**Kick-off: reusable laparoscopic clip applier**

Surgeons who close large vessels and ducts, 7 to 16 mm across, with polymer locking clips need a hand instrument that carries one clip through a port, latches it and comes back for the next. Hospitals want one they can reprocess. We plan 1,500 a year at a middle price: cost counts, but after reliability.

**Fits**
- Ports of the 10 mm class, bore 10.3 mm, with an unlatched clip loaded.
- The clip's seat drawing: in each jaw a channel 1.8 mm wide and, 1.9 mm behind the tip, a notch 1.4 mm wide and 1.2 mm deep.
- Flushing by syringe through a female Luer lock to ISO 80369-7.
- A sterilising basket 540 mm long inside.

**Use**
- Reach at least 300 mm beyond the hand.
- Jaws open at least 12 mm between the clip seats, reopen by themselves on release, and close to within 0.5 mm at the tips.
- Latching takes about 30 N at each tip. The fingers should need no more than 50 N, also late in the instrument's life.
- It must survive a 150 N squeeze on something hard between the jaws.
- One finger of the same hand turns the jaws without limit, and they stay where they are put.
- It holds abdominal gas at 15 mmHg.
- Mass below 300 g.
- 200 steam cycles at 134 °C.

**Means**
We are a small surgical instrument works: turning, milling, grinding, heat treatment, welding, polishing and hand fitting. Outside firms supply forgings, castings, mouldings, sheet work, springs, spark erosion, coatings and catalogue parts.

## Design

**What the hand and the clip ask**

The loads come from two cases. Latching puts 30 N on each tip, 36.6 mm from the jaw pivot. The hard squeeze puts 150 N on the finger loop. The port limits everything ahead of the hand to about 10 mm across, so forces are highest where there is least room.

I take a 10 mm shaft and 330 mm from the knob to the tips, 30 mm more than asked. With the handle the instrument is about 470 mm long, so it fits the basket whole. A take-apart shaft would clean more easily. But it needs couplings in both tube and rod, and their play would come out of a closing stroke with little to spare.

**Two jaws on cams**

Both jaws open 11° from the shaft's axis. That gives 2 × 36.6 × sin 11° = 14.0 mm between the clip seats. The lower jaw closes through 13° and the upper through 9°, so the tips meet 2° off the axis. This makes room for the bow in the lower jaw, which has to lie inside the port with the clip still unlatched.

One moving jaw would need all 22° from the same rod stroke. Its cam slot would start at about 51° to the push, against 37° now, and lose more to friction.

Links are the usual alternative to cams. Two links beside two jaw tails would split the 5 mm clevis slot into four layers of about 1.2 mm. Instead, one drive tip with a 1.2 mm tongue carries a 3 mm boss on each side, and each tail keeps 1.84 mm. The slots are curved so that the jaws close evenly with the rod.

**Push, and keep the rod straight**

A pulled rod can't buckle, but it wants the trigger's pivot above the shaft. That would raise the handle from 6 mm to some 16 mm above the axis, just behind the knob where the forefinger works. I put the pivot 11 mm below the axis and push.

The trigger's fork sits 12 mm above the pivot and moves the rod 3.6 mm in 18°. Near closing the fingers have a lever of about 65 mm and the fork 10.8 mm. The hard squeeze therefore gives up to 150 × 65 / 10.8 ≈ 900 N in the rod.

A free 3 mm rod of 272 mm buckles at about 410 N even with both ends held rigidly. Two PTFE guides cut the longest span to 109 mm. With one end held in direction, 2.05π²EI/L² gives about 1,300 N. Small ears pinched up from the rod hold the guides, and a flat on each guide lets water by.

**Closing on the clip without adjustment**

The tips meet at 18° of trigger and its heel stops on the handle at 22°. That leaves 0.74 mm of rod travel for play and stretch, which I estimate at 0.48 mm under the latching load. Both rod threads are screwed tight onto their points, and the lengths along the shaft are held to 0.05 mm, so there is nothing to adjust.

A coil spring in the handle's barrel drives the rod back, and the rod opens both jaws. Its rate is about 1.46 N/mm and it is fitted 5.35 mm short of its free length: 7.8 N with the jaws open.

**Turning under load**

Jaws, tube, rod and knob turn together. The hub runs on two ground steps of a spindle fixed to the handle, 9 and 7 mm across. With 0.03 mm of play over about 19 mm, the tips rock about 1.1 mm in all.

A U-shaped retainer carries the rod's reaction from hub to spindle. Two sprung balls in twelve dimples hold the angle. Their springs press the hub forward with about 11 N, more than the return spring's 7.8 N, so no stroke is lost in end play.

**Water in, gas kept in**

The Luer port screws into the hub and also keys the knob to it. Water runs down the tube past the guides and out at the clevis. Silicone O-rings seal the rod, the swivel and the port, and a silicone cap closes the Luer. The detents lie outside the seals, so their holes drain through the hub.

**Materials and processes at 1,500 a year**

- **Handle and trigger:** investment-cast 420 stainless, then machined where they fit and polished. Cut plate would need every edge rounded afterwards.
- **Jaws:** Custom 465, an age-hardening stainless steel, cut soft and aged to a yield near 1,600 MPa, with grinding stock on the close fits.
- **Clevis, drive tip, rod end, spindle, pivot screw:** 420, cut soft and hardened, with grinding stock on the close fits.
- **Coating:** diamond-like carbon, about 2 µm thick, on the drive tip and the jaws' eyes and cam slots, put on after grinding.
- **Tube and hub:** 304, because they are welded together. The 420 clevis is screwed in instead.
- **Rod:** hard-drawn 304 wire.
- **Port and plug:** turned 316. The jaw pin is 316 too, soft enough to rivet.
- **Knob:** turned and milled from through-coloured PPSU rod. Its solid lobes are too thick to mould well.
- **Cap:** compression-moulded silicone.
- **Retainer:** laser-cut 301 strip. The springs are 301 wire.
- **Bought:** O-rings and detent balls.

**Order of assembly**

1. Screw the rod into the drive tip, hook on the jaws, slide the clevis over the rod, rivet the jaw pin and stake on the guides.
2. Weld the tube to the hub, load the detents, push in the spindle with its seals and slide in the retainer. The knob, fitted from the front, shuts the retainer in.
3. Feed the jaw assembly into the tube from the front and screw the clevis tight.
4. Add the return spring and rod end, then the handle. The knob slides forward to bare the spindle's spanner flats.
5. Fit the trigger, pivot screw and plug, then the port through the knob, then the cap.

**Check against the brief**

Release waits for all the tests named below, above all those of finger force and the 150 N squeeze.

- **Port bore 10.3 mm:** to be tested with clips. The shaft is 10.0 mm, but a loaded clip must be squeezed until its notches are about 2.8 mm apart, and only the surgeon's hand holds it there.
- **Clip seat:** met; the channel is 1.8 mm wide, and the notch 1.4 mm wide and 1.2 mm deep, 1.9 mm behind the tip, as in the drawing.
- **Luer lock:** met: 6% cone, 4.3 mm mouth, 7.8 mm over the lugs.
- **Basket 540 mm:** met, about 470 mm.
- **Reach 300 mm:** met, 330 mm.
- **Opening 12 mm:** met, 14.0 mm between the notches and 13.2 mm at the rear of the seats.
- **Reopening:** to be tested. The spring drives both jaws through the rod with 13 N when shut and 7.8 N when open, against friction in the seal and joints.
- **Closed gap 0.5 mm:** not shown at the worst tolerances. As drawn, the tips touch with 0.74 mm of rod in hand, of which play and stretch take an estimated 0.48 mm. The tolerances, those of heel stop and cam slots included, must be summed against the 0.26 mm left before release.
- **Finger force 50 N:** missed when poorly oiled. Without friction it is about 22 N. With bare steel joints I estimate 42 N oiled and 64 N or more when poorly oiled, so the joints need oil at every reprocessing, and the drive tip and the jaws' eyes and cam slots are coated. How slippery the coating still is late in life I can't calculate. The miss stands until the finger force has been tested unoiled after the 200 steam cycles and a lifetime's latchings. Less friction puts more load on the jaws in the 150 N squeeze, as worked out below.
- **150 N squeeze:** to be tested. Nothing limits the force on a hard object. With less friction than in the 42 N above, I estimate 140 N at each tip and 1,000 MPa at the lower jaw's root. Without friction each tip would get 900 × 3.6 / (36.6 × 0.384) ≈ 230 N, 0.384 being the jaws' 22° in radians. If coating and oil leave a loss of only a fifth, each tip gets 0.8 × 230 ≈ 184 N and the root 1,000 × 184 / 140 ≈ 1,300 MPa, where hardened 420 yields. The jaws are therefore made of Custom 465, with a yield near 1,600 MPa. With no friction at all the root would still reach about 1,640 MPa, so the jaws must be squeezed coated and oiled in the test. The cam slots may be marked and their coating cracked there, so the finger force must be measured again after the squeeze.
- **Turning:** met; endless, in 30° steps, at about 3.6 N on a lobe before friction.
- **Gas at 15 mmHg:** to be tested.
- **Mass 300 g:** met, 266 g calculated.
- **Steam:** every material bears 134 °C; 200 cycles are to be tested.
- **Cleaning:** to be tested on soiled instruments, since the shaft doesn't come apart and its inside is reached only by flushing.
- **Middle price:** not costed; pieces, coating and hand fitting must be priced at 1,500 a year before release.

design.py (build123d, millimetres) builds the pieces and their assembly, and ends with product, the parts list, where each made piece names the folder of its shop programs. Its other words: bodies: what moves as one, the first standing still; joins: how the copies of a body hold; joints: a tree, each at 0 in the pose drawn; holds_by: the pair that keeps a setting, or hand, or load; stops: copies that meet at the end of a range; couples: gears, screws, belts and cables; followers: pushed along until they touch; springs: their two ends; order: each copy with the way it comes from, and how far; show: about six seconds of the product at work; stands: false if it is held, hung or bolted down; limbs: a latch, tab or flap that bends as part of its piece; yearly: how many are made in a year; spec: the ratings, loads, sizes and flows of such a product; tolerances: datums, sizes and fits that matter, by piece.

FILE: design.py
"""Reusable laparoscopic applier for extra-large polymer clips, 10 x 330 mm, with a turning shaft and a flush port."""
from math import cos, radians, sin, sqrt, tan

from build123d import *

# x runs along the shaft toward the hand, from the knob's rear face; y and z count from the shaft's axis.
SHAFT_D, WORKING_L = 10, 330
AXIS_Z = 15.9
JAW_ROLL, KNOB_ROLL = -20, 40
EDGE = 0.3  # chamfer of turned ends
RUN, CLOSE = 0.04, 0.03  # play of ground fits

# Handle and trigger, both drawn about the pivot
PIVOT_X, PIVOT_DROP = 33, 11
THICK, ROUND, BARREL_D = 7.8, 0.7, 8
FRONT_X, THROAT_R = -7, 6
CHEEK_R, CHEEK_GAP, HORN_Y, NOTCH_X, JOINT_R = 5, 0.15, -1.5, 6.3, 1.05  # round corners of the joint
SHUT, SWING = 18, 22  # degrees at which the tips meet and the heel bottoms; the difference takes up play and the give under load
SLOT_W, TONGUE_T, SLOT_FROM, SLOT_TO = 4.4, 4.2, -12.2, 6.2
SLOT_ROOF, STEP_X, STEP_Y = 13.3, 0.8, 7  # inside of the slot
HEAD_D, DRIVER_H, DRIVER_TURN = 5, 0.6, 40
PIVOT_M, PIVOT_PITCH, PIVOT_RELIEF, PILOT_D = 3.5, 0.35, 0.7, 3  # the screw is fast in the tongue, and turns in both cheeks
DRIVER_W = 1  # as wide as the smallest cutter
PLUG_D, PLUG_X = 4, 5.5
CHAMBER_D, CHAMBER_L, PLUG_L, PLUG_PITCH = 5.5, 35.5, 3, 0.5  # spring chamber, and the plug's thread
FORK_AT, FORK_D, FORK_TOP, FORK_WAIST, SLIT_W, SLIT_FLOOR = (-2, 12), 4.5, 13, 3, 2.2, 9.8  # round fork astride the rod end's neck
GRIP_ROOT, GRIP_FRONT, GRIP_TIP = (12.7, -6.5), (51, -42.3), [(76.5, -92.5), (74.6, -92.5)]
GRIP_BACK, GRIP_KNEE, GRIP_TAPER = (57, -44.5), (73.5, -74.5), (76, -83.5)
CREST, SADDLE, SADDLE_R, SPUR_TIP, WEB, THUMB_R, TIP_R = (1, 17), (25.6, -8.2), 9, [(57.6, 1.9), (58.3, 0.1)], (31, -12), 8, 0.9
HORN, SCALLOP, CUSP, NAPE, NAPE_END, NAPE_R = (FRONT_X, -0.5), (-4.9, -10), (-9.9, -20), (-8.8, -27), (-17, -33.5), 6
KNUCKLE, BEND_Y, BEND_R, CORNER_R = (4.9, -0.6), -33.3, 25, 1.5
LOOP_AT, LOOP_R, LOOP_BACK, LOOP_ENDS, LOOP_WALL = (14.6, -66), 52, -8.5, (12, 11), 2
STROKE, FULL_STROKE = [FORK_AT[1] * sin(radians(a)) + FORK_AT[0] * (1 - cos(radians(a))) for a in (SHUT, SWING)]

# Jaws and clevis, drawn about the jaw pin; each jaw lies in its bar as it passes the cannula, with the clip still unlatched
JAW_L, JAW_W, JAW_D, JAW_OPEN = 38.5, 3.8, 9.8, 11
JAW_BIAS, UPPER_LEAN = 2, 3.5  # degrees: the tips meet off the axis, which makes room for the lower jaw's bow
JAW_PIN_D, RIVET_FROM = 3, 4.1  # both ends are peened into countersinks and dressed flush
ROOT_FROM, ROOT_TO, ROOT_W, ROOT_LAP, SCOOP_FROM, SCOOP_TO = -10, -2.6, 6, 0.1, -15, -6
ROOT_CORNER, ROOT_R = (-7, ROOT_W / 2), 4  # the root's front edge leans back, and sweeps into the arm's face
LOWER_BACK, LOWER_FACE = [(-JAW_L, -2.4), (-26, -4.5), (0, -5.1)], [(-33.5, -0.7), (-20, -2), (0, -0.6)]
UPPER_BACK, UPPER_FACE = [(-JAW_L, -2.4), (-21, -2.8), (0, -4.9)], [(-33.5, -0.3), (-20, 0.1), (0, 0.3)]
LOWER_BED, UPPER_BED = [(-39, -1.2), (-28, -3.1), (-16, -1.8)], [(-39, -1.4), (-28, -1.3), (-16, 0.4)]  # floor of the clip's channel, which runs out
CHANNEL_W, SEAT_L, NOTCH_AT, NOTCH_W, NOTCH_DEPTH, LEAD_IN = 1.8, 4, 1.9, 1.4, 1.2, 1  # the clip's bosses ride up the lead-in and drop into the notch
EYE_R, HEEL, INNER_R = 3, 120, 1.1  # HEEL: degrees from the tail to the face that meets the other jaw's shoulder when open
LAP, LAP_TO, TAIL_FROM, TAIL_TO = 0.01, 6, 0.65, 2.49  # the ground laps have 0.04 of side play in all
SHOULDER_AT, SHOULDER_R, SHOULDER_DROP = (-1.3, 4), 2, 0.15  # the shoulder is let down to swing over the unground land at the other jaw's heel
TAIL = [(10.5, 4.2), (15.8, 0), (15.8, -3.8), (4, -4.2)]  # it stands 1 out of the clevis while the jaws are open
CAM_X, CAM_Y, CAM_D, CAM_PLAY, CAM_OVERRUN = 13, 1.2, 3, 0.1, 0.15  # bosses of the drive tip, jaws open
NOSE_R, NOSE_GAP, GAP_W, GAP_TO, GAP_R = 4.4, 0.15, 5, 18, 1.6  # the cheeks are ground flat beyond the tails' sweep
CLEVIS_L, CLEVIS_BORE, CLEVIS_BORE_FROM, CLEVIS_M, CLEVIS_PITCH, CLEVIS_GRIP = 22, 6, 16.5, 8.5, 0.5, 7  # screwed into the tube
TUBE_WALL, SOCKET_D, REGISTER_D, REGISTER_L = 1, 8.2, 8.15, 1  # the butt weld at the hub melts through the register and leaves no crevice

# Knob, port and cap
KNOB_L, KNOB_R, KNOB_CROWN, KNOB_HEEL, KNOB_NOSE = 30.5, 18.8, 37, 4.5, 1.5
FLUTES, FLUTE_R, VALLEY_R, BLEND = 4, 22, 12.2, 1.5
PORT_X, FLAT_Z, FLAT_TO = -22.5, 11, -16.5
PORT_L, PORT_HEX, PORT_COLLAR_D, PORT_COLLAR_H = 12.5, 8, 9, 1.6  # hexagon under the cap's ring
LUER_MOUTH, LUER_TAPER, LUER_L, LUER_D, LUG_D, LUG_FLANK, LUG_H = 4.3, 0.06, 8.5, 6.5, 7.8, 55, 1  # female Luer lock, ISO 80369-7
PORT_HOLE, PORT_M, PORT_PITCH, PORT_BORE, PORT_END = 7.5, 5, 0.5, 2.2, 3.9  # the shank keys the knob
SEAT_Z, PORT_RELIEF_D, PORT_GLAND_D, PORT_GLAND_L = 8.2, 4.3, 5.9, 1.2  # it seats on the hub's flat, over an O-ring
CAP_D, CAP_FROM, CAP_TOP, CAP_TURN, CAP_SQUEEZE = 11, 4, 14, 66, 0.3
STRAP_W, STRAP_T, STRAP_L, STRAP_H, TAB_L, TAB_W = 4, 1.3, 16, 8, 8.8, 3.6
DISC_D, DISC_GAP, KNOB_PLAY = 20.5, 0.3, 0.1

# Swivel and detent
DISC_T, DISC_FLATS, DISC_FLATS_L = 2.5, 18, 1.5
BEARING_D, BEARING_TO, JOURNAL_D, JOURNAL_TO = 9, -14, 7, PORT_X
SPIGOT_D, SPIGOT_L, STUD_M, STUD_PITCH, STUD_L = 6.2, 5, 6, 0.5, 10  # the plain spigot bears the bending, the thread behind it only pulls
HUB_D, HUB_TO, HUB_NECK_TO, HUB_BORE = 18, -27, -29, 6.6
RETAINER_X, RETAINER_T, RETAINER_D, RETAINER_PLAY, WEB_W, WEB_H, WEB_R, GROOVE_D = -11, 1.5, 17.7, 0.05, 6.5, 6.2, 1.5, 6.3
CORD, GLAND_DEPTH, GLAND_L, SWIVEL_SEAL_D, SWIVEL_SEAL_X, PORT_SEAL_D, LIP_D, LIP_L = 1, 0.85, 1.3, 5, -16, 4, 4.1, 0.8
DETENTS, DETENT_R, DIMPLE_D, DETENT_BALL, DETENT_HOLE, DETENT_DEPTH, DRAIN_D, GUTTER_D = 12, 6.7, 1.7, 2.5, 2.6, 7, 1.5, 17

# Rod
ROD_D, ROD_PITCH, ROD_HOLE, ROD_THREAD_L = 3, 0.5, 3.2, 7
ROD_IN, ROD_TAPPED, POINT_D, POINT_L = 5.5, 4.7, 2.3, 2  # each end is screwed tight with its point on the socket's floor
TIP_D, TIP_HEAD_D, TIP_NOSE, TIP_TONGUE_T, TIP_SHANK_FROM, TIP_L, TIP_FLATS, TIP_BOSSES = 5.9, 7.6, 2, 1.2, 8, 16, 4.6, 4.9
END_D, COLLAR_L, NECK_D, NECK_L, RIM_L = 5.3, 7, 1.8, FORK_D + 0.2, 1.5
GUIDE_PITCH, GUIDE_D, GUIDE_L, GUIDE_BORE, GUIDE_FLAT = 60, 7.7, 8, 3.05, 2.9
PINCH_L, PINCH_W, PINCH_T, PINCH_CORE = 1.5, 3.7, 0.7, 2.2  # two ears are pinched up at each end of a guide; the core stays whole, so the rod keeps its length

# Places along the shaft
JAW_X = -KNOB_L - WORKING_L + JAW_L
HUB_X = -DISC_T - DISC_GAP
TUBE_X = JAW_X + CLEVIS_L
TUBE_L = HUB_NECK_TO - TUBE_X
END_X = PIVOT_X + FORK_AT[0] - NECK_L / 2 - COLLAR_L
END_L = COLLAR_L + NECK_L + RIM_L
ROD_X = JAW_X + CAM_X + TIP_L - ROD_IN
ROD_L = END_X + ROD_IN - ROD_X
GUIDE_AT = [(TUBE_L + side * GUIDE_PITCH) / 2 for side in (-1, 1)]
DETENT_X = -DISC_T - sqrt(DETENT_BALL**2 - DIMPLE_D**2) / 2
DRAIN_X = HUB_X - DETENT_DEPTH + DRAIN_D
GUTTER = (DRAIN_X - 1, DRAIN_X + 1)
GROOVE = (RETAINER_X - RETAINER_T, RETAINER_X + 2 * RETAINER_PLAY)
ROD_GLAND = (JOURNAL_TO + LIP_L, JOURNAL_TO + LIP_L + GLAND_L)
SWIVEL_GLAND = (SWIVEL_SEAL_X - GLAND_L, SWIVEL_SEAL_X)

# Springs
RETURN_SPRING = dict(wire=0.6, outer=5.2, active_coils=8, free_length=17, fitted_length=END_X - STUD_L)
DETENT_SPRING = dict(wire=0.4, outer=2.4, active_coils=7, free_length=6.5, fitted_length=DETENT_X - DETENT_BALL / 2 - HUB_X + DETENT_DEPTH)

# Turned outlines as (place, diameter)
RELIEF_L, RELIEF_DROP = 1, 0.7  # behind the threads of clevis and spindle
CLEVIS_END = CLEVIS_L + CLEVIS_GRIP
HUB_END, HUB_SKIN = HUB_NECK_TO - REGISTER_L, HUB_D - KNOB_PLAY
HUB_FRONT = [(HUB_END, REGISTER_D - 0.4), (HUB_END + 0.2, REGISTER_D), (HUB_NECK_TO, REGISTER_D), (HUB_NECK_TO, SHAFT_D), (HUB_TO - 0.5, SHAFT_D), (HUB_TO, SHAFT_D + 1),
             (HUB_TO, HUB_SKIN - 2 * EDGE), (HUB_TO + EDGE, HUB_SKIN)]
HUB_INSIDE = [(HUB_X, BEARING_D + 2 * EDGE), (HUB_X - EDGE, BEARING_D), (BEARING_TO - 0.4, BEARING_D), (BEARING_TO - 0.4, JOURNAL_D + 0.6), (BEARING_TO - 1.2, JOURNAL_D),
              (JOURNAL_TO - 3, JOURNAL_D), (JOURNAL_TO - 3, HUB_BORE)]  # the cone leads the seal in
SPINDLE_NOSE = [(JOURNAL_TO, JOURNAL_D - CLOSE - 2 * EDGE), (JOURNAL_TO + EDGE, JOURNAL_D - CLOSE), (BEARING_TO, JOURNAL_D - CLOSE), (BEARING_TO, BEARING_D - CLOSE - 2 * EDGE),
                (BEARING_TO + EDGE, BEARING_D - CLOSE), (-DISC_T, BEARING_D - CLOSE)]
HEAD_H = (THICK - TONGUE_T) / 2
KNOB_BORE = [(0, DISC_D + 0.5), (HUB_X - DISC_GAP, DISC_D + 0.5), (HUB_X - DISC_GAP, HUB_D), (HUB_TO - DISC_GAP, HUB_D),
             (HUB_TO - DISC_GAP, SHAFT_D + 1.3), (HUB_TO - DISC_GAP - 0.5, SHAFT_D + 0.3), (-KNOB_L, SHAFT_D + 0.3)]


def turned(outline, axis=Axis.X):
    """A solid of revolution about X or Z from (place, diameter) pairs."""
    with BuildPart() as body:
        with BuildSketch(Plane.XY if axis == Axis.X else Plane.ZX):
            with BuildLine():
                Polyline([(place, d / 2) for place, d in outline], close=True)
            make_face()
        revolve(axis=axis)
    return body.part


def bored(start, end, d):
    return turned([(start, 0), (start, d), (end, d), (end, 0)])


def groove(start, end, d):
    return turned([(start, d), (start, 2 * HUB_D), (end, 2 * HUB_D), (end, d)])


def drilled(start, end, d):
    """The room that a 118 degree drill leaves along X."""
    point = d / 2 / tan(radians(59))
    return turned([(start, 0), (start, d), (end, d), (end + (point if end > start else -point), 0)])


def rod_socket(start, way):
    return bored(start, start + way * ROD_TAPPED, ROD_D) + bored(start, start + way * ROD_IN, ROD_D - ROD_PITCH)


def near(sketch, *points):
    return [sketch.vertices().sort_by_distance((*p, 0))[0] for p in points]


def turn(x, y, angle):
    return tuple(Vector(x, y).rotate(Axis.Z, angle))[:2]


def joint_line(gap, angle):
    """The seam between cheek and trigger: along the land that stops the horn, round the pivot, and along the land that stops the heel."""
    r, y = CHEEK_R + gap, HORN_Y - gap
    return [(FRONT_X - 3, y), (-sqrt(r * r - y * y), y), turn(0, -r, -45), turn(sqrt(r * r - CHEEK_R**2), -CHEEK_R, angle), turn(NOTCH_X - CHEEK_R * sin(radians(angle)), -CHEEK_R, angle)]


def joint_side(gap, angle, reach):
    """What lies beyond the seam, as far as y = reach."""
    front, horn, middle, land, back = joint_line(gap, angle)
    with BuildSketch() as side:
        with BuildLine():
            ThreePointArc(horn, middle, land)
            Polyline(land, back, (back[0], reach), (front[0], reach), front, horn)
        make_face()
        fillet(near(side, horn, back), JOINT_R)
    return side.sketch


def handle_casting():
    with BuildPart() as casting:
        with BuildSketch() as side:
            with BuildLine():
                chin, nose = FRONT_X - 1, -PIVOT_X - 2  # stock under the cheeks and round the barrel
                Polyline(GRIP_ROOT, (-3, GRIP_ROOT[1]), (chin, -3), (chin, 5), (nose, 5), (nose, CREST[1]), CREST, SADDLE, *SPUR_TIP, WEB)
                ThreePointArc(WEB, GRIP_BACK, GRIP_KNEE)
                ThreePointArc(GRIP_KNEE, GRIP_TAPER, GRIP_TIP[0])
                Line(*GRIP_TIP)
                ThreePointArc(GRIP_TIP[1], GRIP_FRONT, GRIP_ROOT)
            make_face()
            fillet(near(side, SADDLE), SADDLE_R)
            fillet(near(side, WEB), THUMB_R)
            fillet(near(side, *SPUR_TIP, *GRIP_TIP, GRIP_ROOT), TIP_R)
        extrude(amount=THICK / 2, both=True)
        fillet(casting.edges().filter_by(Plane.XY), ROUND)
        with BuildSketch(Plane.YZ.offset(-PIVOT_X - 3)):  # round back of the barrel
            with Locations((PIVOT_DROP, 0)):
                Rectangle(10, 10, align=(Align.MIN, Align.CENTER))
                Circle(BARREL_D / 2, mode=Mode.SUBTRACT)
        extrude(amount=50, mode=Mode.SUBTRACT)
        with BuildSketch() as throat:  # the barrel flares into the front of the handle
            with Locations((FRONT_X, PIVOT_DROP - BARREL_D / 2)):
                Rectangle(30, 20, align=Align.MAX)
            fillet(near(throat, (FRONT_X, PIVOT_DROP)), THROAT_R)
        barrel = Axis((0, PIVOT_DROP, 0), (1, 0, 0))
        add(Solid.revolve(throat.face().rotate(barrel, -90), 180, barrel), mode=Mode.SUBTRACT)
    return casting.part


def make_handle():
    with BuildPart() as handle:
        add(handle_casting())
        split(bisect_by=Plane.YZ.offset(-PIVOT_X))
        extrude(joint_side(0, SWING / 2, -10), THICK, both=True, mode=Mode.SUBTRACT)
        for to, roof in ((STEP_X, SLOT_ROOF), (SLOT_TO, STEP_Y)):
            with BuildSketch(Plane.XZ.offset(-roof)):
                with Locations(((SLOT_FROM + to) / 2, 0)):
                    SlotCenterToCenter(to - SLOT_FROM, SLOT_W)
            extrude(amount=22, mode=Mode.SUBTRACT)
        with Locations((-PIVOT_X, PIVOT_DROP)):
            add(drilled(0, CHAMBER_L, CHAMBER_D), mode=Mode.SUBTRACT)
            add(turned([(0, 0), (0, SPIGOT_D + 2 * EDGE), (EDGE, SPIGOT_D), (SPIGOT_L + 0.5, SPIGOT_D), (SPIGOT_L + 0.5, STUD_M), (STUD_L + 1, STUD_M), (STUD_L + 1, 0)]), mode=Mode.SUBTRACT)
            add(bored(CHAMBER_L, PIVOT_X + 10, PLUG_D), mode=Mode.SUBTRACT)
        with Locations((0, 0, THICK / 2)):
            CounterBoreHole(PILOT_D / 2, HEAD_D / 2, THICK / 2)
    return handle.part


def loop(wall):
    with BuildSketch() as shape:
        with Locations(LOOP_AT):
            Circle(LOOP_R + wall)
        split(bisect_by=Plane.YZ.offset(LOOP_BACK + wall), keep=Keep.BOTTOM)
        for end, r in zip((0, -200), LOOP_ENDS):
            fillet(near(shape, (LOOP_BACK, end)), r + wall)
    return shape.sketch


def trigger_casting():
    back, r = LOOP_BACK + LOOP_WALL, FORK_D / 2
    bend = (back, BEND_Y)
    fork = [turn(r, -FORK_WAIST, -SWING), turn(r, 0, -SWING), (0, r), (-r, 0), (-r, -FORK_WAIST - 1)]  # its back stands upright at full stroke
    waist, rear, top, front, chest = [(FORK_AT[0] + x, FORK_AT[1] + y) for x, y in fork]
    with BuildPart() as casting:
        with BuildSketch() as side:
            with BuildLine():
                Polyline(NAPE_END, (NAPE_END[0], LOOP_AT[1]), (back, LOOP_AT[1]), bend, KNUCKLE, waist, rear)
                ThreePointArc(rear, top, front)
                Polyline(front, chest, HORN)
                ThreePointArc(HORN, SCALLOP, CUSP)
                ThreePointArc(CUSP, NAPE, NAPE_END)
            make_face()
            split(bisect_by=Plane.ZX.offset(FORK_TOP), keep=Keep.BOTTOM)
            add(loop(LOOP_WALL))
            fillet(near(side, NAPE_END), NAPE_R)
            fillet(near(side, bend), BEND_R)
            fillet(near(side, CUSP, HORN, KNUCKLE, waist, chest), CORNER_R)
            add(loop(0), mode=Mode.SUBTRACT)
        extrude(amount=THICK / 2, both=True)
        fillet(casting.edges().filter_by(Plane.XY), ROUND)
    return casting.part


def make_trigger():
    with BuildPart() as trigger:
        add(trigger_casting())
        for z in (TONGUE_T / 2, -TONGUE_T / 2 - THICK):
            with BuildSketch(Plane.XY.offset(z)):
                add(joint_side(CHEEK_GAP, -SWING / 2, FORK_TOP + 2))
            extrude(amount=THICK, mode=Mode.SUBTRACT)
        Hole(PIVOT_M / 2)
        with Locations((FORK_AT[0], SLIT_FLOOR)):
            Box(2 * FORK_D, FORK_D, SLIT_W, align=(Align.CENTER, Align.MIN, Align.CENTER), mode=Mode.SUBTRACT)
    return trigger.part


def make_pivot_screw():
    head, pilot, relief = HEAD_D - RUN, PILOT_D - RUN, -HEAD_H - PIVOT_RELIEF
    with BuildPart() as screw:
        add(turned([(0, 0), (0, head - 0.2), (-0.1, head), (-HEAD_H, head), (-HEAD_H, PILOT_D), (relief, PILOT_D), (relief, PIVOT_M),
                    (HEAD_H - THICK, PIVOT_M), (HEAD_H - THICK, pilot), (0.1 - THICK, pilot), (-THICK, pilot - 0.2), (-THICK, 0)], Axis.Z))
        Box(2 * HEAD_D, DRIVER_W, 2 * DRIVER_H, mode=Mode.SUBTRACT)
    return screw.part


def make_plug():
    """Only its slotted dome stands out of the handle's sloping back."""
    with BuildPart() as plug:
        add(turned([(0, 0), (0, PLUG_D), (0.5 - PLUG_L, PLUG_D), (-PLUG_L, PLUG_D - 1), (-PLUG_L, 0)], Axis.Z))
        Sphere(PLUG_D / 2, arc_size1=0, align=(Align.CENTER, Align.CENTER, Align.MIN))
        with Locations((0, 0, PLUG_D / 2)):
            Box(2 * PLUG_D, DRIVER_W, 2 * DRIVER_H, mode=Mode.SUBTRACT)
    return plug.part


def arm(back, face, lean):
    with BuildSketch() as side:
        with BuildLine():
            ThreePointArc(*back)
            ThreePointArc(*face)
            Polyline(back[0], (-JAW_L, -LEAD_IN), (LEAD_IN - JAW_L, 0), (SEAT_L - JAW_L, 0), face[0])
            Line(back[2], face[2])
        make_face()
        fillet(near(side, back[0]), 0.8)
        fillet(near(side, face[0]), 2 * INNER_R)
    return side.sketch.rotate(Axis.Z, lean)


def jaw_steps(back, face, lean):
    """The jaw's outline grows in steps from the arm's free side: arm, lap, tail and root."""
    room, open_by = EYE_R + NOSE_GAP, 2 * JAW_OPEN - UPPER_LEAN
    crotch, shoulder = turn(-EYE_R, face[2][1], lean), turn(SHAFT_D / 2, 0, HEEL - open_by)
    with BuildSketch() as heel:
        add(arm(back, face, lean))
        Circle(room, mode=Mode.SUBTRACT)
        Polygon((0, 0), turn(SHAFT_D, 0, -HEEL), (SHAFT_D, -SHAFT_D), align=None, mode=Mode.SUBTRACT)
        fillet(near(heel, turn(room, 0, -HEEL), crotch), INNER_R)
    with BuildSketch() as tail:
        with BuildLine():
            FilletPolyline((0, 0), shoulder, *TAIL, turn(*back[2], lean), radius=[0, 0, 2, 2, 1, 5, 0], close=True)
        make_face()
        Circle(EYE_R)
        add(arm(back, face, lean))
        fillet(near(tail, turn(EYE_R, 0, HEEL - open_by), crotch), INNER_R)
    with BuildSketch() as root:  # half-round, it laps the other jaw
        add(tail.sketch)
        Polygon((0, 0), shoulder, ROOT_CORNER, (ROOT_FROM, -ROOT_W / 2), align=None)
        fillet(near(root, ROOT_CORNER), INNER_R)
        fillet(near(root, (ROOT_FROM, face[1][1])), ROOT_R)
    lap = split(tail.sketch, Plane.YZ.offset(LAP_TO), Keep.BOTTOM)
    return {-JAW_W / 2: heel.sketch, LAP: lap, TAIL_FROM: tail.sketch, JAW_W / 2 + ROOT_LAP: root.sketch}

def cam_track(lean, swing):
    """The path of a boss across the tail, curved so that the jaw closes evenly with the rod."""
    travels = (-CAM_OVERRUN, FULL_STROKE / 2, FULL_STROKE + CAM_OVERRUN)
    return ThreePointArc(*[turn(CAM_X - s, CAM_Y, lean - JAW_OPEN + swing * s / STROKE) for s in travels])


def scoop():
    return TangentArc((SCOOP_FROM, JAW_W / 2), (SCOOP_TO, SHAFT_D / 2), tangent=(1, 0))

def jaw(back, face, bed, lean, swing):
    with BuildPart() as body:
        for z, outline in jaw_steps(back, face, lean).items():
            with BuildSketch(Plane.XY.offset(z)):
                add(outline)
            extrude(amount=SHAFT_D)
        with BuildSketch(Plane.XZ):
            with BuildLine():
                flank = scoop()
                Polyline(flank @ 1, (SCOOP_TO, 2 * SHAFT_D), (-JAW_L - 1, 2 * SHAFT_D), (-JAW_L - 1, JAW_W / 2), flank @ 0)
            make_face()
        extrude(amount=SHAFT_D, both=True, mode=Mode.SUBTRACT)
        with BuildSketch(Plane.XY.offset(TAIL_TO)):  # room for the clevis
            Circle(NOSE_R + NOSE_GAP)
            with Locations((ROOT_TO, 0)):
                Rectangle(JAW_L, 2 * SHAFT_D, align=(Align.MIN, Align.CENTER))
        extrude(amount=SHAFT_D, mode=Mode.SUBTRACT)
        with BuildSketch(Plane.XY.offset(LAP)):
            with Locations(SHOULDER_AT):
                Circle(SHOULDER_R)
        extrude(amount=SHOULDER_DROP, mode=Mode.SUBTRACT)
        Cylinder(JAW_D / 2, 3 * JAW_L, rotation=(0, 90, 0), mode=Mode.INTERSECT)
        with BuildSketch(Plane.XY.rotated((0, 0, lean))):
            with BuildLine():
                ThreePointArc(*bed)
                Polyline(bed[2], (bed[2][0], SHAFT_D), (bed[0][0], SHAFT_D), bed[0])
            make_face()
        extrude(amount=CHANNEL_W / 2, both=True, mode=Mode.SUBTRACT)
        with BuildLine():
            track = cam_track(lean, swing)
        with BuildSketch():
            Circle(JAW_PIN_D / 2)
            SlotArc(track, CAM_D + CAM_PLAY)
            with Locations(turn(NOTCH_AT - JAW_L, 0, lean)):
                SlotOverall(2 * NOTCH_DEPTH, NOTCH_W, rotation=90 + lean)
        extrude(amount=SHAFT_D, both=True, mode=Mode.SUBTRACT)
    return body.part


LOWER = dict(back=LOWER_BACK, face=LOWER_FACE, bed=LOWER_BED, lean=0, swing=JAW_OPEN + JAW_BIAS)
UPPER = dict(back=UPPER_BACK, face=UPPER_FACE, bed=UPPER_BED, lean=UPPER_LEAN, swing=JAW_OPEN - JAW_BIAS)


def make_lower_jaw():
    return jaw(**LOWER)


def make_upper_jaw():
    return jaw(**UPPER)


def rivet(d):
    """A pin with a 90 degree head at each end."""
    end = SHAFT_D / 2 + 0.5
    head, land = JAW_PIN_D + 2 * (end - RIVET_FROM), RIVET_FROM - (JAW_PIN_D - d) / 2
    return turned([(-end, 0), (-end, head), (-land, d), (land, d), (end, head), (end, 0)], Axis.Z)


def make_clevis():
    relief = CLEVIS_M - RELIEF_DROP
    with BuildPart() as clevis:
        add(turned([(-NOSE_R, 0), (-NOSE_R, SHAFT_D), (CLEVIS_L, SHAFT_D), (CLEVIS_L, relief), (CLEVIS_L + RELIEF_L, relief), (CLEVIS_L + RELIEF_L, CLEVIS_M),
                    (CLEVIS_END - 0.4, CLEVIS_M), (CLEVIS_END, CLEVIS_M - 0.8), (CLEVIS_END, 0)]))
        with BuildSketch():
            Rectangle(SHAFT_D, 2 * NOSE_R, align=(Align.MAX, Align.CENTER))
            Circle(NOSE_R, mode=Mode.SUBTRACT)
        extrude(amount=SHAFT_D, both=True, mode=Mode.SUBTRACT)
        with BuildSketch(Plane.XZ):
            RectangleRounded(2 * GAP_TO, GAP_W, GAP_R)
        extrude(amount=SHAFT_D, both=True, mode=Mode.SUBTRACT)
        add(drilled(CLEVIS_END, CLEVIS_BORE_FROM - 0.6, CLEVIS_BORE - 0.2), mode=Mode.SUBTRACT)
        add(bored(CLEVIS_END, CLEVIS_BORE_FROM, CLEVIS_BORE), mode=Mode.SUBTRACT)
        add(rivet(JAW_PIN_D), mode=Mode.SUBTRACT)
    return clevis.part


def make_jaw_pin():
    with BuildPart() as pin:
        add(rivet(JAW_PIN_D - CLOSE))
        Cylinder(SHAFT_D / 2, SHAFT_D, rotation=(0, 90, 0), mode=Mode.INTERSECT)
    return pin.part


def make_drive_tip():
    with BuildPart() as tip:
        add(turned([(-TIP_NOSE, 0), (-TIP_NOSE, TIP_HEAD_D), (TIP_NOSE, TIP_HEAD_D), (TIP_NOSE + 1, TIP_D), (TIP_L - EDGE, TIP_D), (TIP_L, TIP_D - 2 * EDGE), (TIP_L, 0)]))
        Box(3 * TIP_L, SHAFT_D, TIP_FLATS, mode=Mode.INTERSECT)  # flats pass the flushing water
        with Locations(*[(TIP_SHANK_FROM, 0, side * (TIP_TONGUE_T + TIP_D) / 2) for side in (1, -1)]):
            Box(TIP_L, SHAFT_D, TIP_D, align=(Align.MAX, Align.CENTER, Align.CENTER), mode=Mode.SUBTRACT)
        with Locations(*[(0, side * CAM_Y, side * TIP_BOSSES / 4) for side in (1, -1)]):
            Cylinder(CAM_D / 2, TIP_BOSSES / 2)
        add(rod_socket(TIP_L, -1), mode=Mode.SUBTRACT)
    return tip.part


def rod_blank():
    end = [(0, 0), (0, POINT_D), (POINT_L - EDGE, POINT_D), (POINT_L, ROD_D)]
    return turned(end + [(ROD_L - x, d) for x, d in end[::-1]])


def make_rod():
    with BuildPart() as rod:
        add(rod_blank())
        with Locations(*[(x + GUIDE_L / 2, 0) for x in GUIDE_AT]):
            with GridLocations(GUIDE_L + PINCH_L, 0, 2, 1):
                with GridLocations(0, PINCH_CORE + ROD_D, 1, 2):
                    Box(PINCH_L, ROD_D, ROD_D, mode=Mode.SUBTRACT)
                Box(PINCH_L, PINCH_W, PINCH_T)
    return rod.part


def make_guide():
    with BuildPart() as guide:
        with BuildSketch(Plane.YZ):
            Circle(GUIDE_D / 2)
            Circle(GUIDE_BORE / 2, mode=Mode.SUBTRACT)
        extrude(amount=GUIDE_L)
        split(bisect_by=Plane.XY.offset(GUIDE_FLAT), keep=Keep.BOTTOM)  # the flat passes the flushing water
    return guide.part


def make_rod_end():
    """The fork pushes the collar and pulls the rim, and the neck spins between its prongs."""
    rim = COLLAR_L + NECK_L
    with BuildPart() as end:
        add(turned([(0, 0), (0, END_D), (COLLAR_L, END_D), (COLLAR_L, NECK_D), (rim, NECK_D), (rim, END_D), (END_L - EDGE, END_D), (END_L, END_D - 2 * EDGE), (END_L, 0)]))
        add(rod_socket(0, 1), mode=Mode.SUBTRACT)
        with Locations((END_L, 0)):
            Box(2 * DRIVER_H, 2 * END_D, DRIVER_W, mode=Mode.SUBTRACT)
    return end.part


def make_tube():
    bore, socket = SHAFT_D - 2 * TUBE_WALL, TUBE_L - REGISTER_L - 0.1
    with BuildPart() as tube:
        add(turned([(0, SHAFT_D), (TUBE_L, SHAFT_D), (TUBE_L, SOCKET_D), (socket, SOCKET_D), (socket, bore), (CLEVIS_GRIP + 0.5, bore), (CLEVIS_GRIP + 0.5, CLEVIS_M), (0, CLEVIS_M)]))
    return tube.part


def make_hub():
    with BuildPart() as hub:
        add(turned([(HUB_END, HUB_BORE), *HUB_FRONT, (HUB_X - EDGE, HUB_SKIN), (HUB_X, HUB_SKIN - 2 * EDGE), *HUB_INSIDE]))
        add(groove(*GUTTER, GUTTER_D), mode=Mode.SUBTRACT)
        split(bisect_by=Plane.XY.offset(SEAT_Z), keep=Keep.BOTTOM)  # seat of the port, and a drain under the knob from end to end
        with BuildSketch(Plane.YZ.offset(RETAINER_X)):  # slot of the retainer, round three sides of a web
            Circle(HUB_D)
            with Locations((0, WEB_H)):
                RectangleRounded(WEB_W, 2 * HUB_D, WEB_R, align=(Align.CENTER, Align.MAX), mode=Mode.SUBTRACT)
        extrude(amount=-RETAINER_T - RETAINER_PLAY, mode=Mode.SUBTRACT)
        with BuildSketch(Plane.YZ.offset(HUB_X)):
            with PolarLocations(DETENT_R, 2):
                Circle(DETENT_HOLE / 2)
        extrude(amount=-DETENT_DEPTH, mode=Mode.SUBTRACT)
        with Locations(*[(DRAIN_X, side * HUB_D / 2, 0) for side in (1, -1)]):  # the springs' holes drain into the gutter
            Cylinder(DRAIN_D / 2, HUB_D - 2 * DETENT_R, rotation=(90, 0, 0), mode=Mode.SUBTRACT)
        with Locations((PORT_X, 0, SEAT_Z)):
            CounterBoreHole(PORT_M / 2, PORT_GLAND_D / 2, PORT_GLAND_L, SEAT_Z)
    return hub.part


def make_retainer():
    """A U-clip in the hub's slot and the spindle's groove; the knob shuts it in."""
    with BuildPart() as clip:
        with BuildSketch() as side:
            Circle(RETAINER_D / 2)
            with Locations((0, WEB_H + 0.1)):
                RectangleRounded(WEB_W + 0.2, 2 * HUB_D, WEB_R, align=(Align.CENTER, Align.MAX), mode=Mode.SUBTRACT)
            fillet(side.vertices().group_by(Axis.Y)[0], 0.5)
        extrude(amount=RETAINER_T)
    return clip.part


def make_spindle():
    """Its disc closes the knob, and the hub turns on both steps of its nose."""
    spigot, relief, gland = SPIGOT_D - CLOSE, STUD_M - RELIEF_DROP, ROD_D + 2 * GLAND_DEPTH
    with BuildPart() as spindle:
        add(turned([(JOURNAL_TO, LIP_D + 0.6), *SPINDLE_NOSE, (-DISC_T, DISC_D), (-EDGE, DISC_D), (0, DISC_D - 2 * EDGE), (0, spigot + 0.5), (0.25, spigot), (SPIGOT_L - EDGE, spigot),
                    (SPIGOT_L, spigot - 2 * EDGE), (SPIGOT_L, relief), (SPIGOT_L + RELIEF_L, relief), (SPIGOT_L + RELIEF_L, STUD_M), (STUD_L - 0.4, STUD_M), (STUD_L, STUD_M - 0.8), (STUD_L, ROD_HOLE),
                    (ROD_GLAND[1], ROD_HOLE), (ROD_GLAND[1], gland), (ROD_GLAND[0], gland), (ROD_GLAND[0], LIP_D), (JOURNAL_TO + 0.5, LIP_D)]))
        add(groove(*GROOVE, GROOVE_D), mode=Mode.SUBTRACT)
        add(groove(*SWIVEL_GLAND, JOURNAL_D - 2 * GLAND_DEPTH), mode=Mode.SUBTRACT)
        with BuildSketch(Plane.YZ.offset(-DISC_T)):  # spanner flats, inside the knob
            Circle(DISC_D)
            Rectangle(3 * DISC_D, DISC_FLATS, mode=Mode.SUBTRACT)
        extrude(amount=DISC_FLATS_L, mode=Mode.SUBTRACT)
        with Locations(Plane.YZ.offset(-DISC_T)):
            with PolarLocations(DETENT_R, DETENTS):
                Cone(DIMPLE_D / 2, 0, DIMPLE_D / 2, align=(Align.CENTER, Align.CENTER, Align.MIN), mode=Mode.SUBTRACT)
    return spindle.part


def knob_side():
    """Half of the knob's section, as turned."""
    with BuildSketch() as side:
        with BuildLine():
            crown = TangentArc((-KNOB_HEEL, KNOB_R), (-KNOB_L, KNOB_R - KNOB_CROWN + sqrt(KNOB_CROWN**2 - (KNOB_L - KNOB_HEEL) ** 2)), tangent=(-1, 0))
            heel = TangentArc((-KNOB_HEEL, KNOB_R), (0, KNOB_R - KNOB_HEEL), tangent=(1, 0))
            Polyline(heel @ 1, (0, 0), (-KNOB_L, 0), crown @ 1)
        make_face()
        fillet(near(side, (-KNOB_L, KNOB_R)), KNOB_NOSE)
    return side.sketch


def knob_body():
    with BuildPart() as body:
        revolve(knob_side().rotate(Axis.X, 90), Axis.X)
        with BuildSketch(Plane.YZ):
            with PolarLocations(VALLEY_R + FLUTE_R, FLUTES, 180 / FLUTES):
                Circle(FLUTE_R)
        extrude(amount=-KNOB_L, mode=Mode.SUBTRACT)
        fillet([edge for flute in body.faces().filter_by(GeomType.CYLINDER) for edge in flute.edges()], BLEND)
    return body.part


def make_knob():
    with BuildPart() as knob:
        add(knob_body())
        add(turned([(0, 0), *KNOB_BORE, (-KNOB_L, 0)]), mode=Mode.SUBTRACT)
        with Locations((FLAT_TO, 0, FLAT_Z)):
            Box(KNOB_L, 2 * KNOB_R, KNOB_R, align=(Align.MAX, Align.CENTER, Align.MIN), mode=Mode.SUBTRACT)
        with BuildSketch():
            with Locations((PORT_X, 0)):
                Circle(PORT_HOLE / 2)
        extrude(amount=KNOB_R, mode=Mode.SUBTRACT)
    return knob.part


def lugs():
    with BuildSketch() as top:
        x, y = turn(LUER_D / 2, 0, LUG_FLANK)
        apex = LUER_D / 2 / cos(radians(LUG_FLANK))
        Polygon((apex, 0), (x, y), (-x, y), (-apex, 0), (-x, -y), (x, -y), align=None)
        Circle(LUG_D / 2, mode=Mode.INTERSECT)
        Circle(LUER_D / 2)
    return top.sketch


def port_hexagon():
    with BuildSketch() as top:
        RegularPolygon(PORT_HEX / 2, 6, major_radius=False)
        Circle(PORT_COLLAR_D / 2, mode=Mode.INTERSECT)
    return top.sketch


def make_port():
    end, seat, shank = PORT_END - FLAT_Z, SEAT_Z - FLAT_Z, PORT_HOLE - KNOB_PLAY
    with BuildPart() as port:
        add(turned([(end, PORT_BORE), (end, PORT_M - 0.8), (end + 0.4, PORT_M), (seat - PORT_GLAND_L, PORT_M), (seat - PORT_GLAND_L, PORT_RELIEF_D), (seat, PORT_RELIEF_D), (seat, shank),
                    (KNOB_PLAY, shank), (KNOB_PLAY, LUER_D), (PORT_L - LUG_H, LUER_D), (PORT_L - LUG_H, 0), (end, 0)], Axis.Z))
        with BuildSketch(Plane.XY.offset(KNOB_PLAY)):
            add(port_hexagon())
        extrude(amount=PORT_COLLAR_H - KNOB_PLAY)
        with BuildSketch(Plane.XY.offset(PORT_L - LUG_H)):
            add(lugs())
        extrude(amount=LUG_H)
        floor = LUER_MOUTH - LUER_TAPER * LUER_L
        add(turned([(PORT_L, 0), (PORT_L, LUER_MOUTH), (PORT_L - LUER_L, floor), (PORT_L - LUER_L, PORT_BORE), (end, PORT_BORE), (end, 0)], Axis.Z), mode=Mode.SUBTRACT)
    return port.part


def cap_room():
    """The cap's inside: it grips the neck, snaps under the lugs and plugs the cone."""
    top, grip, plug = PORT_L - PORT_COLLAR_H, LUER_D - CAP_SQUEEZE, LUER_MOUTH + CAP_SQUEEZE
    return turned([(-10, 0), (-10, grip), (top - LUG_H - 0.1, grip), (top - LUG_H - 0.1, LUG_D + 0.2), (top, LUG_D + 0.2), (top, plug), (top - 2, plug - 0.1), (top - 2.5, plug - 1), (top - 2.5, 0)], Axis.Z)


def make_cap():
    with BuildPart() as cap:
        with BuildSketch(Plane.XY.offset(CAP_FROM)):
            Circle(CAP_D / 2)
        extrude(amount=CAP_TOP - CAP_FROM)
        fillet(cap.edges().sort_by(Axis.Z)[-1], 0.8)
        Cylinder(CAP_D / 2, STRAP_T, align=(Align.CENTER, Align.CENTER, Align.MIN))
        with BuildSketch(Plane.XZ):
            with Locations((0, STRAP_H / 2)):
                SlotOverall(2 * STRAP_L, STRAP_H)
                SlotOverall(2 * (STRAP_L - STRAP_T), STRAP_H - 2 * STRAP_T, mode=Mode.SUBTRACT)
            split(bisect_by=Plane.YZ)
        extrude(amount=STRAP_W / 2, both=True)
        with BuildSketch(Plane.XY.offset(STRAP_H - STRAP_T)):
            with Locations((-TAB_L / 2, 0)):
                SlotOverall(TAB_L, TAB_W)
        extrude(amount=STRAP_T)
        add(cap_room(), mode=Mode.SUBTRACT)
    return cap.part


def make_spring(wire, outer, fitted_length, **_):
    return turned([(0, outer), (fitted_length, outer), (fitted_length, outer - 2 * wire), (0, outer - 2 * wire)], Axis.Z)


def make_return_spring():
    return make_spring(**RETURN_SPRING)


def make_detent_spring():
    return make_spring(**DETENT_SPRING)


def o_ring(bore):
    with BuildPart() as ring:
        Torus((bore + CORD) / 2, CORD / 2)
    return ring.part


def make_rod_seal():
    return o_ring(ROD_D)


def make_swivel_seal():
    return o_ring(SWIVEL_SEAL_D)


def make_port_seal():
    return o_ring(PORT_SEAL_D)


def make_detent_ball():
    with BuildPart() as ball:
        Sphere(DETENT_BALL / 2)
    return ball.part


AXIS = Pos(0, 0, AXIS_Z)
ALONG = Rot(0, 90, 0)
PIVOT = AXIS * Pos(PIVOT_X, -PIVOT_DROP)
HEAD = AXIS * Pos(JAW_X) * Rot(JAW_ROLL, 0, 0)
KNOB = AXIS * Rot(KNOB_ROLL, 0, 0)
PORT = KNOB * Pos(PORT_X, 0, FLAT_Z)
CAP = PORT * Pos(0, 0, PORT_COLLAR_H) * Rot(0, 0, CAP_TURN)
DETENT = [KNOB * Pos(0, side * DETENT_R) for side in (1, -1)]

if __name__ == "__main__":
    assembly = Compound(children=[
        PIVOT * make_handle(),  # Handle-1
        PIVOT * make_trigger(),  # Trigger-1
        PIVOT * Pos(0, 0, THICK / 2) * Rot(0, 0, DRIVER_TURN) * make_pivot_screw(),  # Pivot screw-1
        AXIS * Pos(PIVOT_X + PLUG_X) * ALONG * make_plug(),  # Plug-1
        KNOB * make_spindle(),  # Spindle-1
        KNOB * make_hub(),  # Hub-1
        KNOB * Plane.YZ.offset(RETAINER_X - RETAINER_T).location * make_retainer(),  # Retainer-1
        AXIS * Pos(sum(ROD_GLAND) / 2) * ALONG * make_rod_seal(),  # Rod seal-1
        AXIS * Pos(sum(SWIVEL_GLAND) / 2) * ALONG * make_swivel_seal(),  # Swivel seal-1
        KNOB * Pos(PORT_X, 0, SEAT_Z - PORT_GLAND_L / 2) * make_port_seal(),  # Port seal-1
        *[place * Pos(DETENT_X) * make_detent_ball() for place in DETENT],  # Detent ball
        *[place * Pos(HUB_X - DETENT_DEPTH) * ALONG * make_detent_spring() for place in DETENT],  # Detent spring
        KNOB * make_knob(),  # Knob-1
        PORT * make_port(),  # Port-1
        CAP * make_cap(),  # Cap-1
        AXIS * Pos(TUBE_X) * make_tube(),  # Tube-1
        HEAD * make_clevis(),  # Clevis-1
        HEAD * make_jaw_pin(),  # Jaw pin-1
        HEAD * Rot(0, 0, JAW_OPEN) * make_lower_jaw(),  # Lower jaw-1
        HEAD * Rot(180, 0, 0) * Rot(0, 0, JAW_OPEN - UPPER_LEAN) * make_upper_jaw(),  # Upper jaw-1
        HEAD * Pos(CAM_X) * make_drive_tip(),  # Drive tip-1
        AXIS * Pos(ROD_X) * make_rod(),  # Rod-1
        *[AXIS * Pos(ROD_X + x) * make_guide() for x in GUIDE_AT],  # Guide
        AXIS * Pos(END_X) * make_rod_end(),  # Rod end-1
        AXIS * Pos(STUD_L) * ALONG * make_return_spring(),  # Return spring-1
    ])


def at(frame, x=0, y=0, z=0):
    return list((frame * Pos(x, y, z)).position)


def way(frame, x=0, y=0, z=0):
    return list((frame * Pos(x, y, z)).position - frame.position)


def made(folder, material, finish="stainless steel", **more):
    return {"folder": folder, "material": material, "finish": finish, **more}


def thread(male, d, pitch, start, end):
    return {"male": male, "d": d, "pitch": pitch, "from": start, "to": end}


def held(face, *datums):
    return {"datums": list(datums), "features": [{"at": face, "place": 0.05}]}


def put(copy, side, travel, **more):
    return {"put": [copy], "from": side, "travel": travel, **more}


S301, S304, S316, S420 = "stainless spring steel 301", "stainless steel 304", "stainless steel 316", "stainless steel 420"
S465 = "stainless steel Custom 465"  # aged to a yield near 1600 MPa
REAR, FRONT = [1, 0, 0], [-1, 0, 0]

product = {
    "name": "Laparoscopic clip applier",
    "yearly": 1500,
    "pieces": {
        "Handle": made("handle", S420, threads=[thread(False, STUD_M, STUD_PITCH, [SPIGOT_L + 0.5 - PIVOT_X, PIVOT_DROP, 0], [STUD_L + 1 - PIVOT_X, PIVOT_DROP, 0]),
                                                thread(False, PLUG_D, PLUG_PITCH, [CHAMBER_L - PIVOT_X, PIVOT_DROP, 0], [PLUG_X + PLUG_D, PIVOT_DROP, 0])]),
        "Trigger": made("trigger", S420, threads=[thread(False, PIVOT_M, PIVOT_PITCH, [0, 0, TONGUE_T / 2], [0, 0, -TONGUE_T / 2])]),
        "Pivot screw": made("pivot_screw", S420, threads=[thread(True, PIVOT_M, PIVOT_PITCH, [0, 0, HEAD_H - THICK], [0, 0, -HEAD_H - PIVOT_RELIEF])]),
        "Plug": made("plug", S316, threads=[thread(True, PLUG_D, PLUG_PITCH, [0, 0, -PLUG_L], [0, 0, PLUG_D / 4])]),
        "Spindle": made("spindle", S420, threads=[thread(True, STUD_M, STUD_PITCH, [SPIGOT_L + RELIEF_L, 0, 0], [STUD_L, 0, 0])]),
        "Hub": made("hub", S304, threads=[thread(False, PORT_M, PORT_PITCH, [PORT_X, 0, SEAT_Z - PORT_GLAND_L], [PORT_X, 0, JOURNAL_D / 2])]),
        "Retainer": made("retainer", S301),
        "Rod seal": {"bought": "ORING 3x1", "material": "silicone"},
        "Swivel seal": {"bought": "ORING 5x1", "material": "silicone"},
        "Port seal": {"bought": "ORING 4x1", "material": "silicone"},
        "Detent ball": {"bought": "BALL 2.5", "material": S420},
        "Detent spring": made("detent_spring", S301),
        "Knob": made("knob", "PPSU", "#e8a233 plastic"),  # cut from through-coloured rod: its solid lobes are too thick to mould
        "Port": made("port", S316, threads=[thread(True, PORT_M, PORT_PITCH, [0, 0, PORT_END - FLAT_Z], [0, 0, SEAT_Z - PORT_GLAND_L - FLAT_Z])]),
        "Cap": made("cap", "silicone", "black rubber"),
        "Tube": made("tube", S304, threads=[thread(False, CLEVIS_M, CLEVIS_PITCH, [0, 0, 0], [CLEVIS_GRIP + 0.5, 0, 0])]),  # cold drawn
        "Clevis": made("clevis", S420, threads=[thread(True, CLEVIS_M, CLEVIS_PITCH, [CLEVIS_L + RELIEF_L, 0, 0], [CLEVIS_END, 0, 0])]),
        "Jaw pin": made("jaw_pin", S316, set=True),  # cold drawn
        "Lower jaw": made("lower_jaw", S465),  # eyes and cam slots of both jaws are coated with diamond-like carbon
        "Upper jaw": made("upper_jaw", S465),
        "Drive tip": made("drive_tip", S420, threads=[thread(False, ROD_D, ROD_PITCH, [TIP_L, 0, 0], [TIP_L - ROD_TAPPED, 0, 0])]),  # coated like the jaws
        "Rod": made("rod", S304, set=True, threads=[thread(True, ROD_D, ROD_PITCH, [POINT_L, 0, 0], [ROD_THREAD_L, 0, 0]),
                                                    thread(True, ROD_D, ROD_PITCH, [ROD_L - POINT_L, 0, 0], [ROD_L - ROD_THREAD_L, 0, 0])]),  # hard-drawn wire of 600 MPa yield
        "Guide": made("guide", "PTFE", "white plastic"),
        "Rod end": made("rod_end", S420, threads=[thread(False, ROD_D, ROD_PITCH, [0, 0, 0], [ROD_TAPPED, 0, 0])]),
        "Return spring": made("return_spring", S301),
    },
    "bodies": {
        "frame": ["Handle-1", "Spindle-1", "Rod seal-1", "Swivel seal-1", "Plug-1", "Return spring-1"],
        "trigger": ["Trigger-1", "Pivot screw-1"],
        "shaft": ["Hub-1", "Retainer-1", "Detent spring-1", "Detent spring-2", "Knob-1", "Port-1", "Port seal-1", "Cap-1", "Tube-1", "Clevis-1", "Jaw pin-1"],
        **{f"detent {n}": [f"Detent ball-{n}"] for n in (1, 2)},
        "rod": ["Rod-1", "Drive tip-1", "Guide-1", "Guide-2", "Rod end-1"],
        "lower jaw": ["Lower jaw-1"],
        "upper jaw": ["Upper jaw-1"],
    },
    "joins": [
        ["Tube-1", "Hub-1", "weld"],  # by laser, all round and right through
        ["Jaw pin-1", "Clevis-1", "stake"], ["Rod-1", "Guide-1", "stake"], ["Rod-1", "Guide-2", "stake"], ["Cap-1", "Port-1", "snap"],
        # steam-proof thread lock; all but the plug are also screwed tight on a shoulder or floor
        ["Drive tip-1", "Rod-1", "glue"], ["Rod end-1", "Rod-1", "glue"], ["Spindle-1", "Handle-1", "glue"], ["Clevis-1", "Tube-1", "glue"], ["Pivot screw-1", "Trigger-1", "glue"],
        ["Port-1", "Hub-1", "glue"], ["Plug-1", "Handle-1", "glue"],
    ],
    "joints": [
        {"name": "squeeze", "type": "hinge", "on": "frame", "moves": "trigger", "at": at(PIVOT), "axis": [0, 0, 1], "range": [0, SHUT]},
        {"name": "swivel", "type": "hinge", "on": "frame", "moves": "shaft", "at": at(AXIS), "axis": REAR, "holds_by": ["Detent ball-1", "Spindle-1"]},
        *[{"name": f"click {n}", "type": "slide", "on": "shaft", "moves": f"detent {n}", "at": at(place, DETENT_X), "axis": FRONT, "range": [0, DETENT_X + DISC_T + DETENT_BALL / 2]}
          for n, place in enumerate(DETENT, 1)],
        {"name": "push", "type": "slide", "on": "shaft", "moves": "rod", "at": at(AXIS, END_X), "axis": FRONT, "range": [0, STROKE]},
        {"name": "lower", "type": "hinge", "on": "shaft", "moves": "lower jaw", "at": at(HEAD), "axis": way(HEAD, z=-1), "range": [0, LOWER["swing"]]},
        {"name": "upper", "type": "hinge", "on": "shaft", "moves": "upper jaw", "at": at(HEAD), "axis": way(HEAD, z=1), "range": [0, UPPER["swing"]]},
    ],
    "couples": [
        # the fork works in the rod end's groove like one tooth in a rack, within 0.1 of an even ratio
        {"follows": "push", "drive": "squeeze", "ratio": STROKE / SHUT, "between": ["Rod end-1", "Trigger-1"]},
        {"follows": "lower", "drive": "push", "ratio": LOWER["swing"] / STROKE, "between": ["Lower jaw-1", "Drive tip-1"]},
        {"follows": "upper", "drive": "push", "ratio": UPPER["swing"] / STROKE, "between": ["Upper jaw-1", "Drive tip-1"]},
    ],
    # the cap is pulled straight off before it swings aside on its strap
    "limbs": [{"name": "uncap", "of": "Cap-1", "box": [[-TAB_L - 1, -CAP_D, STRAP_H / 2], [STRAP_L - STRAP_H / 2, CAP_D, CAP_TOP + 1]],
               "at": [STRAP_L - STRAP_H / 2, 0, STRAP_H - STRAP_T / 2], "axis": [0, 1, 0], "range": [0, 80]}],
    "followers": [{"joint": f"click {n}", "between": [f"Detent ball-{n}", "Spindle-1"], "toward": -1} for n in (1, 2)],
    "stops": [{"joint": "squeeze", "at": end, "between": ["Lower jaw-1", "Upper jaw-1"]} for end in (0, SHUT)],  # shoulders, then tips
    "springs": [
        {"copy": "Return spring-1", "from": ["frame", at(AXIS, STUD_L)], "to": ["rod", at(AXIS, END_X)]},
        *[{"copy": f"Detent spring-{n}", "from": ["shaft", at(place, HUB_X - DETENT_DEPTH)], "to": [f"detent {n}", at(place, DETENT_X - DETENT_BALL / 2)]}
          for n, place in enumerate(DETENT, 1)],
    ],
    "order": [
        {"group": "insert", "steps": [
            {"put": ["Drive tip-1"]},
            put("Rod-1", REAR, 10),
            put("Lower jaw-1", way(HEAD, z=1), 12),
            put("Upper jaw-1", way(HEAD, z=-1), 12),
            put("Clevis-1", REAR, 360),
            put("Jaw pin-1", way(HEAD, z=1), 15),
            put("Guide-1", REAR, 225),
            put("Guide-2", REAR, 165),
        ]},
        {"group": "swivel", "steps": [{"put": ["Spindle-1"]}, put("Rod seal-1", FRONT, 5), put("Swivel seal-1", FRONT, 10)]},
        {"put": ["Hub-1"]},
        put("Tube-1", FRONT, 10),
        {"put": ["Detent spring-1", "Detent spring-2"], "from": REAR, "travel": 12},
        {"put": ["Detent ball-1", "Detent ball-2"], "from": REAR, "travel": 6},
        put("@swivel", REAR, 25),
        put("Retainer-1", way(KNOB, z=1), 20),
        put("Knob-1", FRONT, 310),
        put("@insert", FRONT, 330),  # a thimble over the rod's thread guards the seal
        put("Return spring-1", REAR, 20),
        put("Rod end-1", REAR, 10),
        put("Handle-1", REAR, 40, aside={"Knob-1": [-8, 0, 0]}),  # the knob slides forward and bares the spindle's flats
        put("Trigger-1", [0, -1, 0], 25),
        put("Pivot screw-1", [0, 0, 1], 12),
        put("Plug-1", REAR, 10),
        {"group": "inlet", "steps": [{"put": ["Port-1"]}, put("Port seal-1", way(PORT, z=-1), 6)]},
        put("@inlet", way(PORT, z=1), 15),
        put("Cap-1", way(PORT, z=1), 15),
    ],
    "show": [
        {"move": {"squeeze": SHUT}, "seconds": 0.9},
        {"move": {"squeeze": 0}, "seconds": 0.7},
        {"move": {"swivel": -90}, "seconds": 1},
        {"move": {"squeeze": SHUT}, "seconds": 0.9},
        {"move": {"squeeze": 0}, "seconds": 0.7},
        {"move": {"swivel": 0}, "seconds": 1},
        {"move": {"uncap": 70}, "seconds": 0.6},
        {"move": {"uncap": 0}, "seconds": 0.6},
    ],
    "tolerances": {  # nothing is adjusted: these lengths set where in the trigger's swing the tips meet
        "Handle": {"datums": [[-PIVOT_X, PIVOT_DROP + 3.7, 0], [2 - PIVOT_X, PIVOT_DROP + SPIGOT_D / 2, 0]], "features": [{"at": [0, HEAD_D / 2, 3], "size": "H7", "position": 0.1}]},
        "Spindle": held([0, 6, 0], [GROOVE[0], 4, 0]),
        "Hub": held([HUB_NECK_TO, 4.6, 0], [RETAINER_X, 6, 0]),
        "Tube": held([TUBE_L, 4.6, 0], [0, 4.6, 0]),
        "Clevis": held([CLEVIS_L, 4.6, 0], [6, 0, -GAP_W / 2], [0, JAW_PIN_D / 2, 3]),
        "Drive tip": held([TIP_L - ROD_IN, 0, 0], [12, TIP_D / 2, 0], [CAM_D / 2, CAM_Y, 1.5]),
        "Rod": held([ROD_L, 0, 0], [50, ROD_D / 2, 0], [0, 0, 0]),
        "Rod end": held([COLLAR_L, 2, 0], [ROD_IN, 0, 0]),
    },
    "stands": False,
    "spec": {
        "use": "held, wet", "celsius": [-20, 134],
        "work": [{"drive": "squeeze", "by": "hand", "out": "lower", "travel": LOWER["swing"], "newtons": 30 * (JAW_L - NOTCH_AT) * 2 * JAW_OPEN / LOWER["swing"]}],
        "loads": [{"joint": "squeeze", "newtons": 150}],  # a hard squeeze
        "flows": [{"of": "water", "bar": 2, "in": at(PORT, z=PORT_L - LUER_L + 1), "out": at(HEAD, GAP_TO + 0.5, z=1.8), "bore": 1}],
    },
}
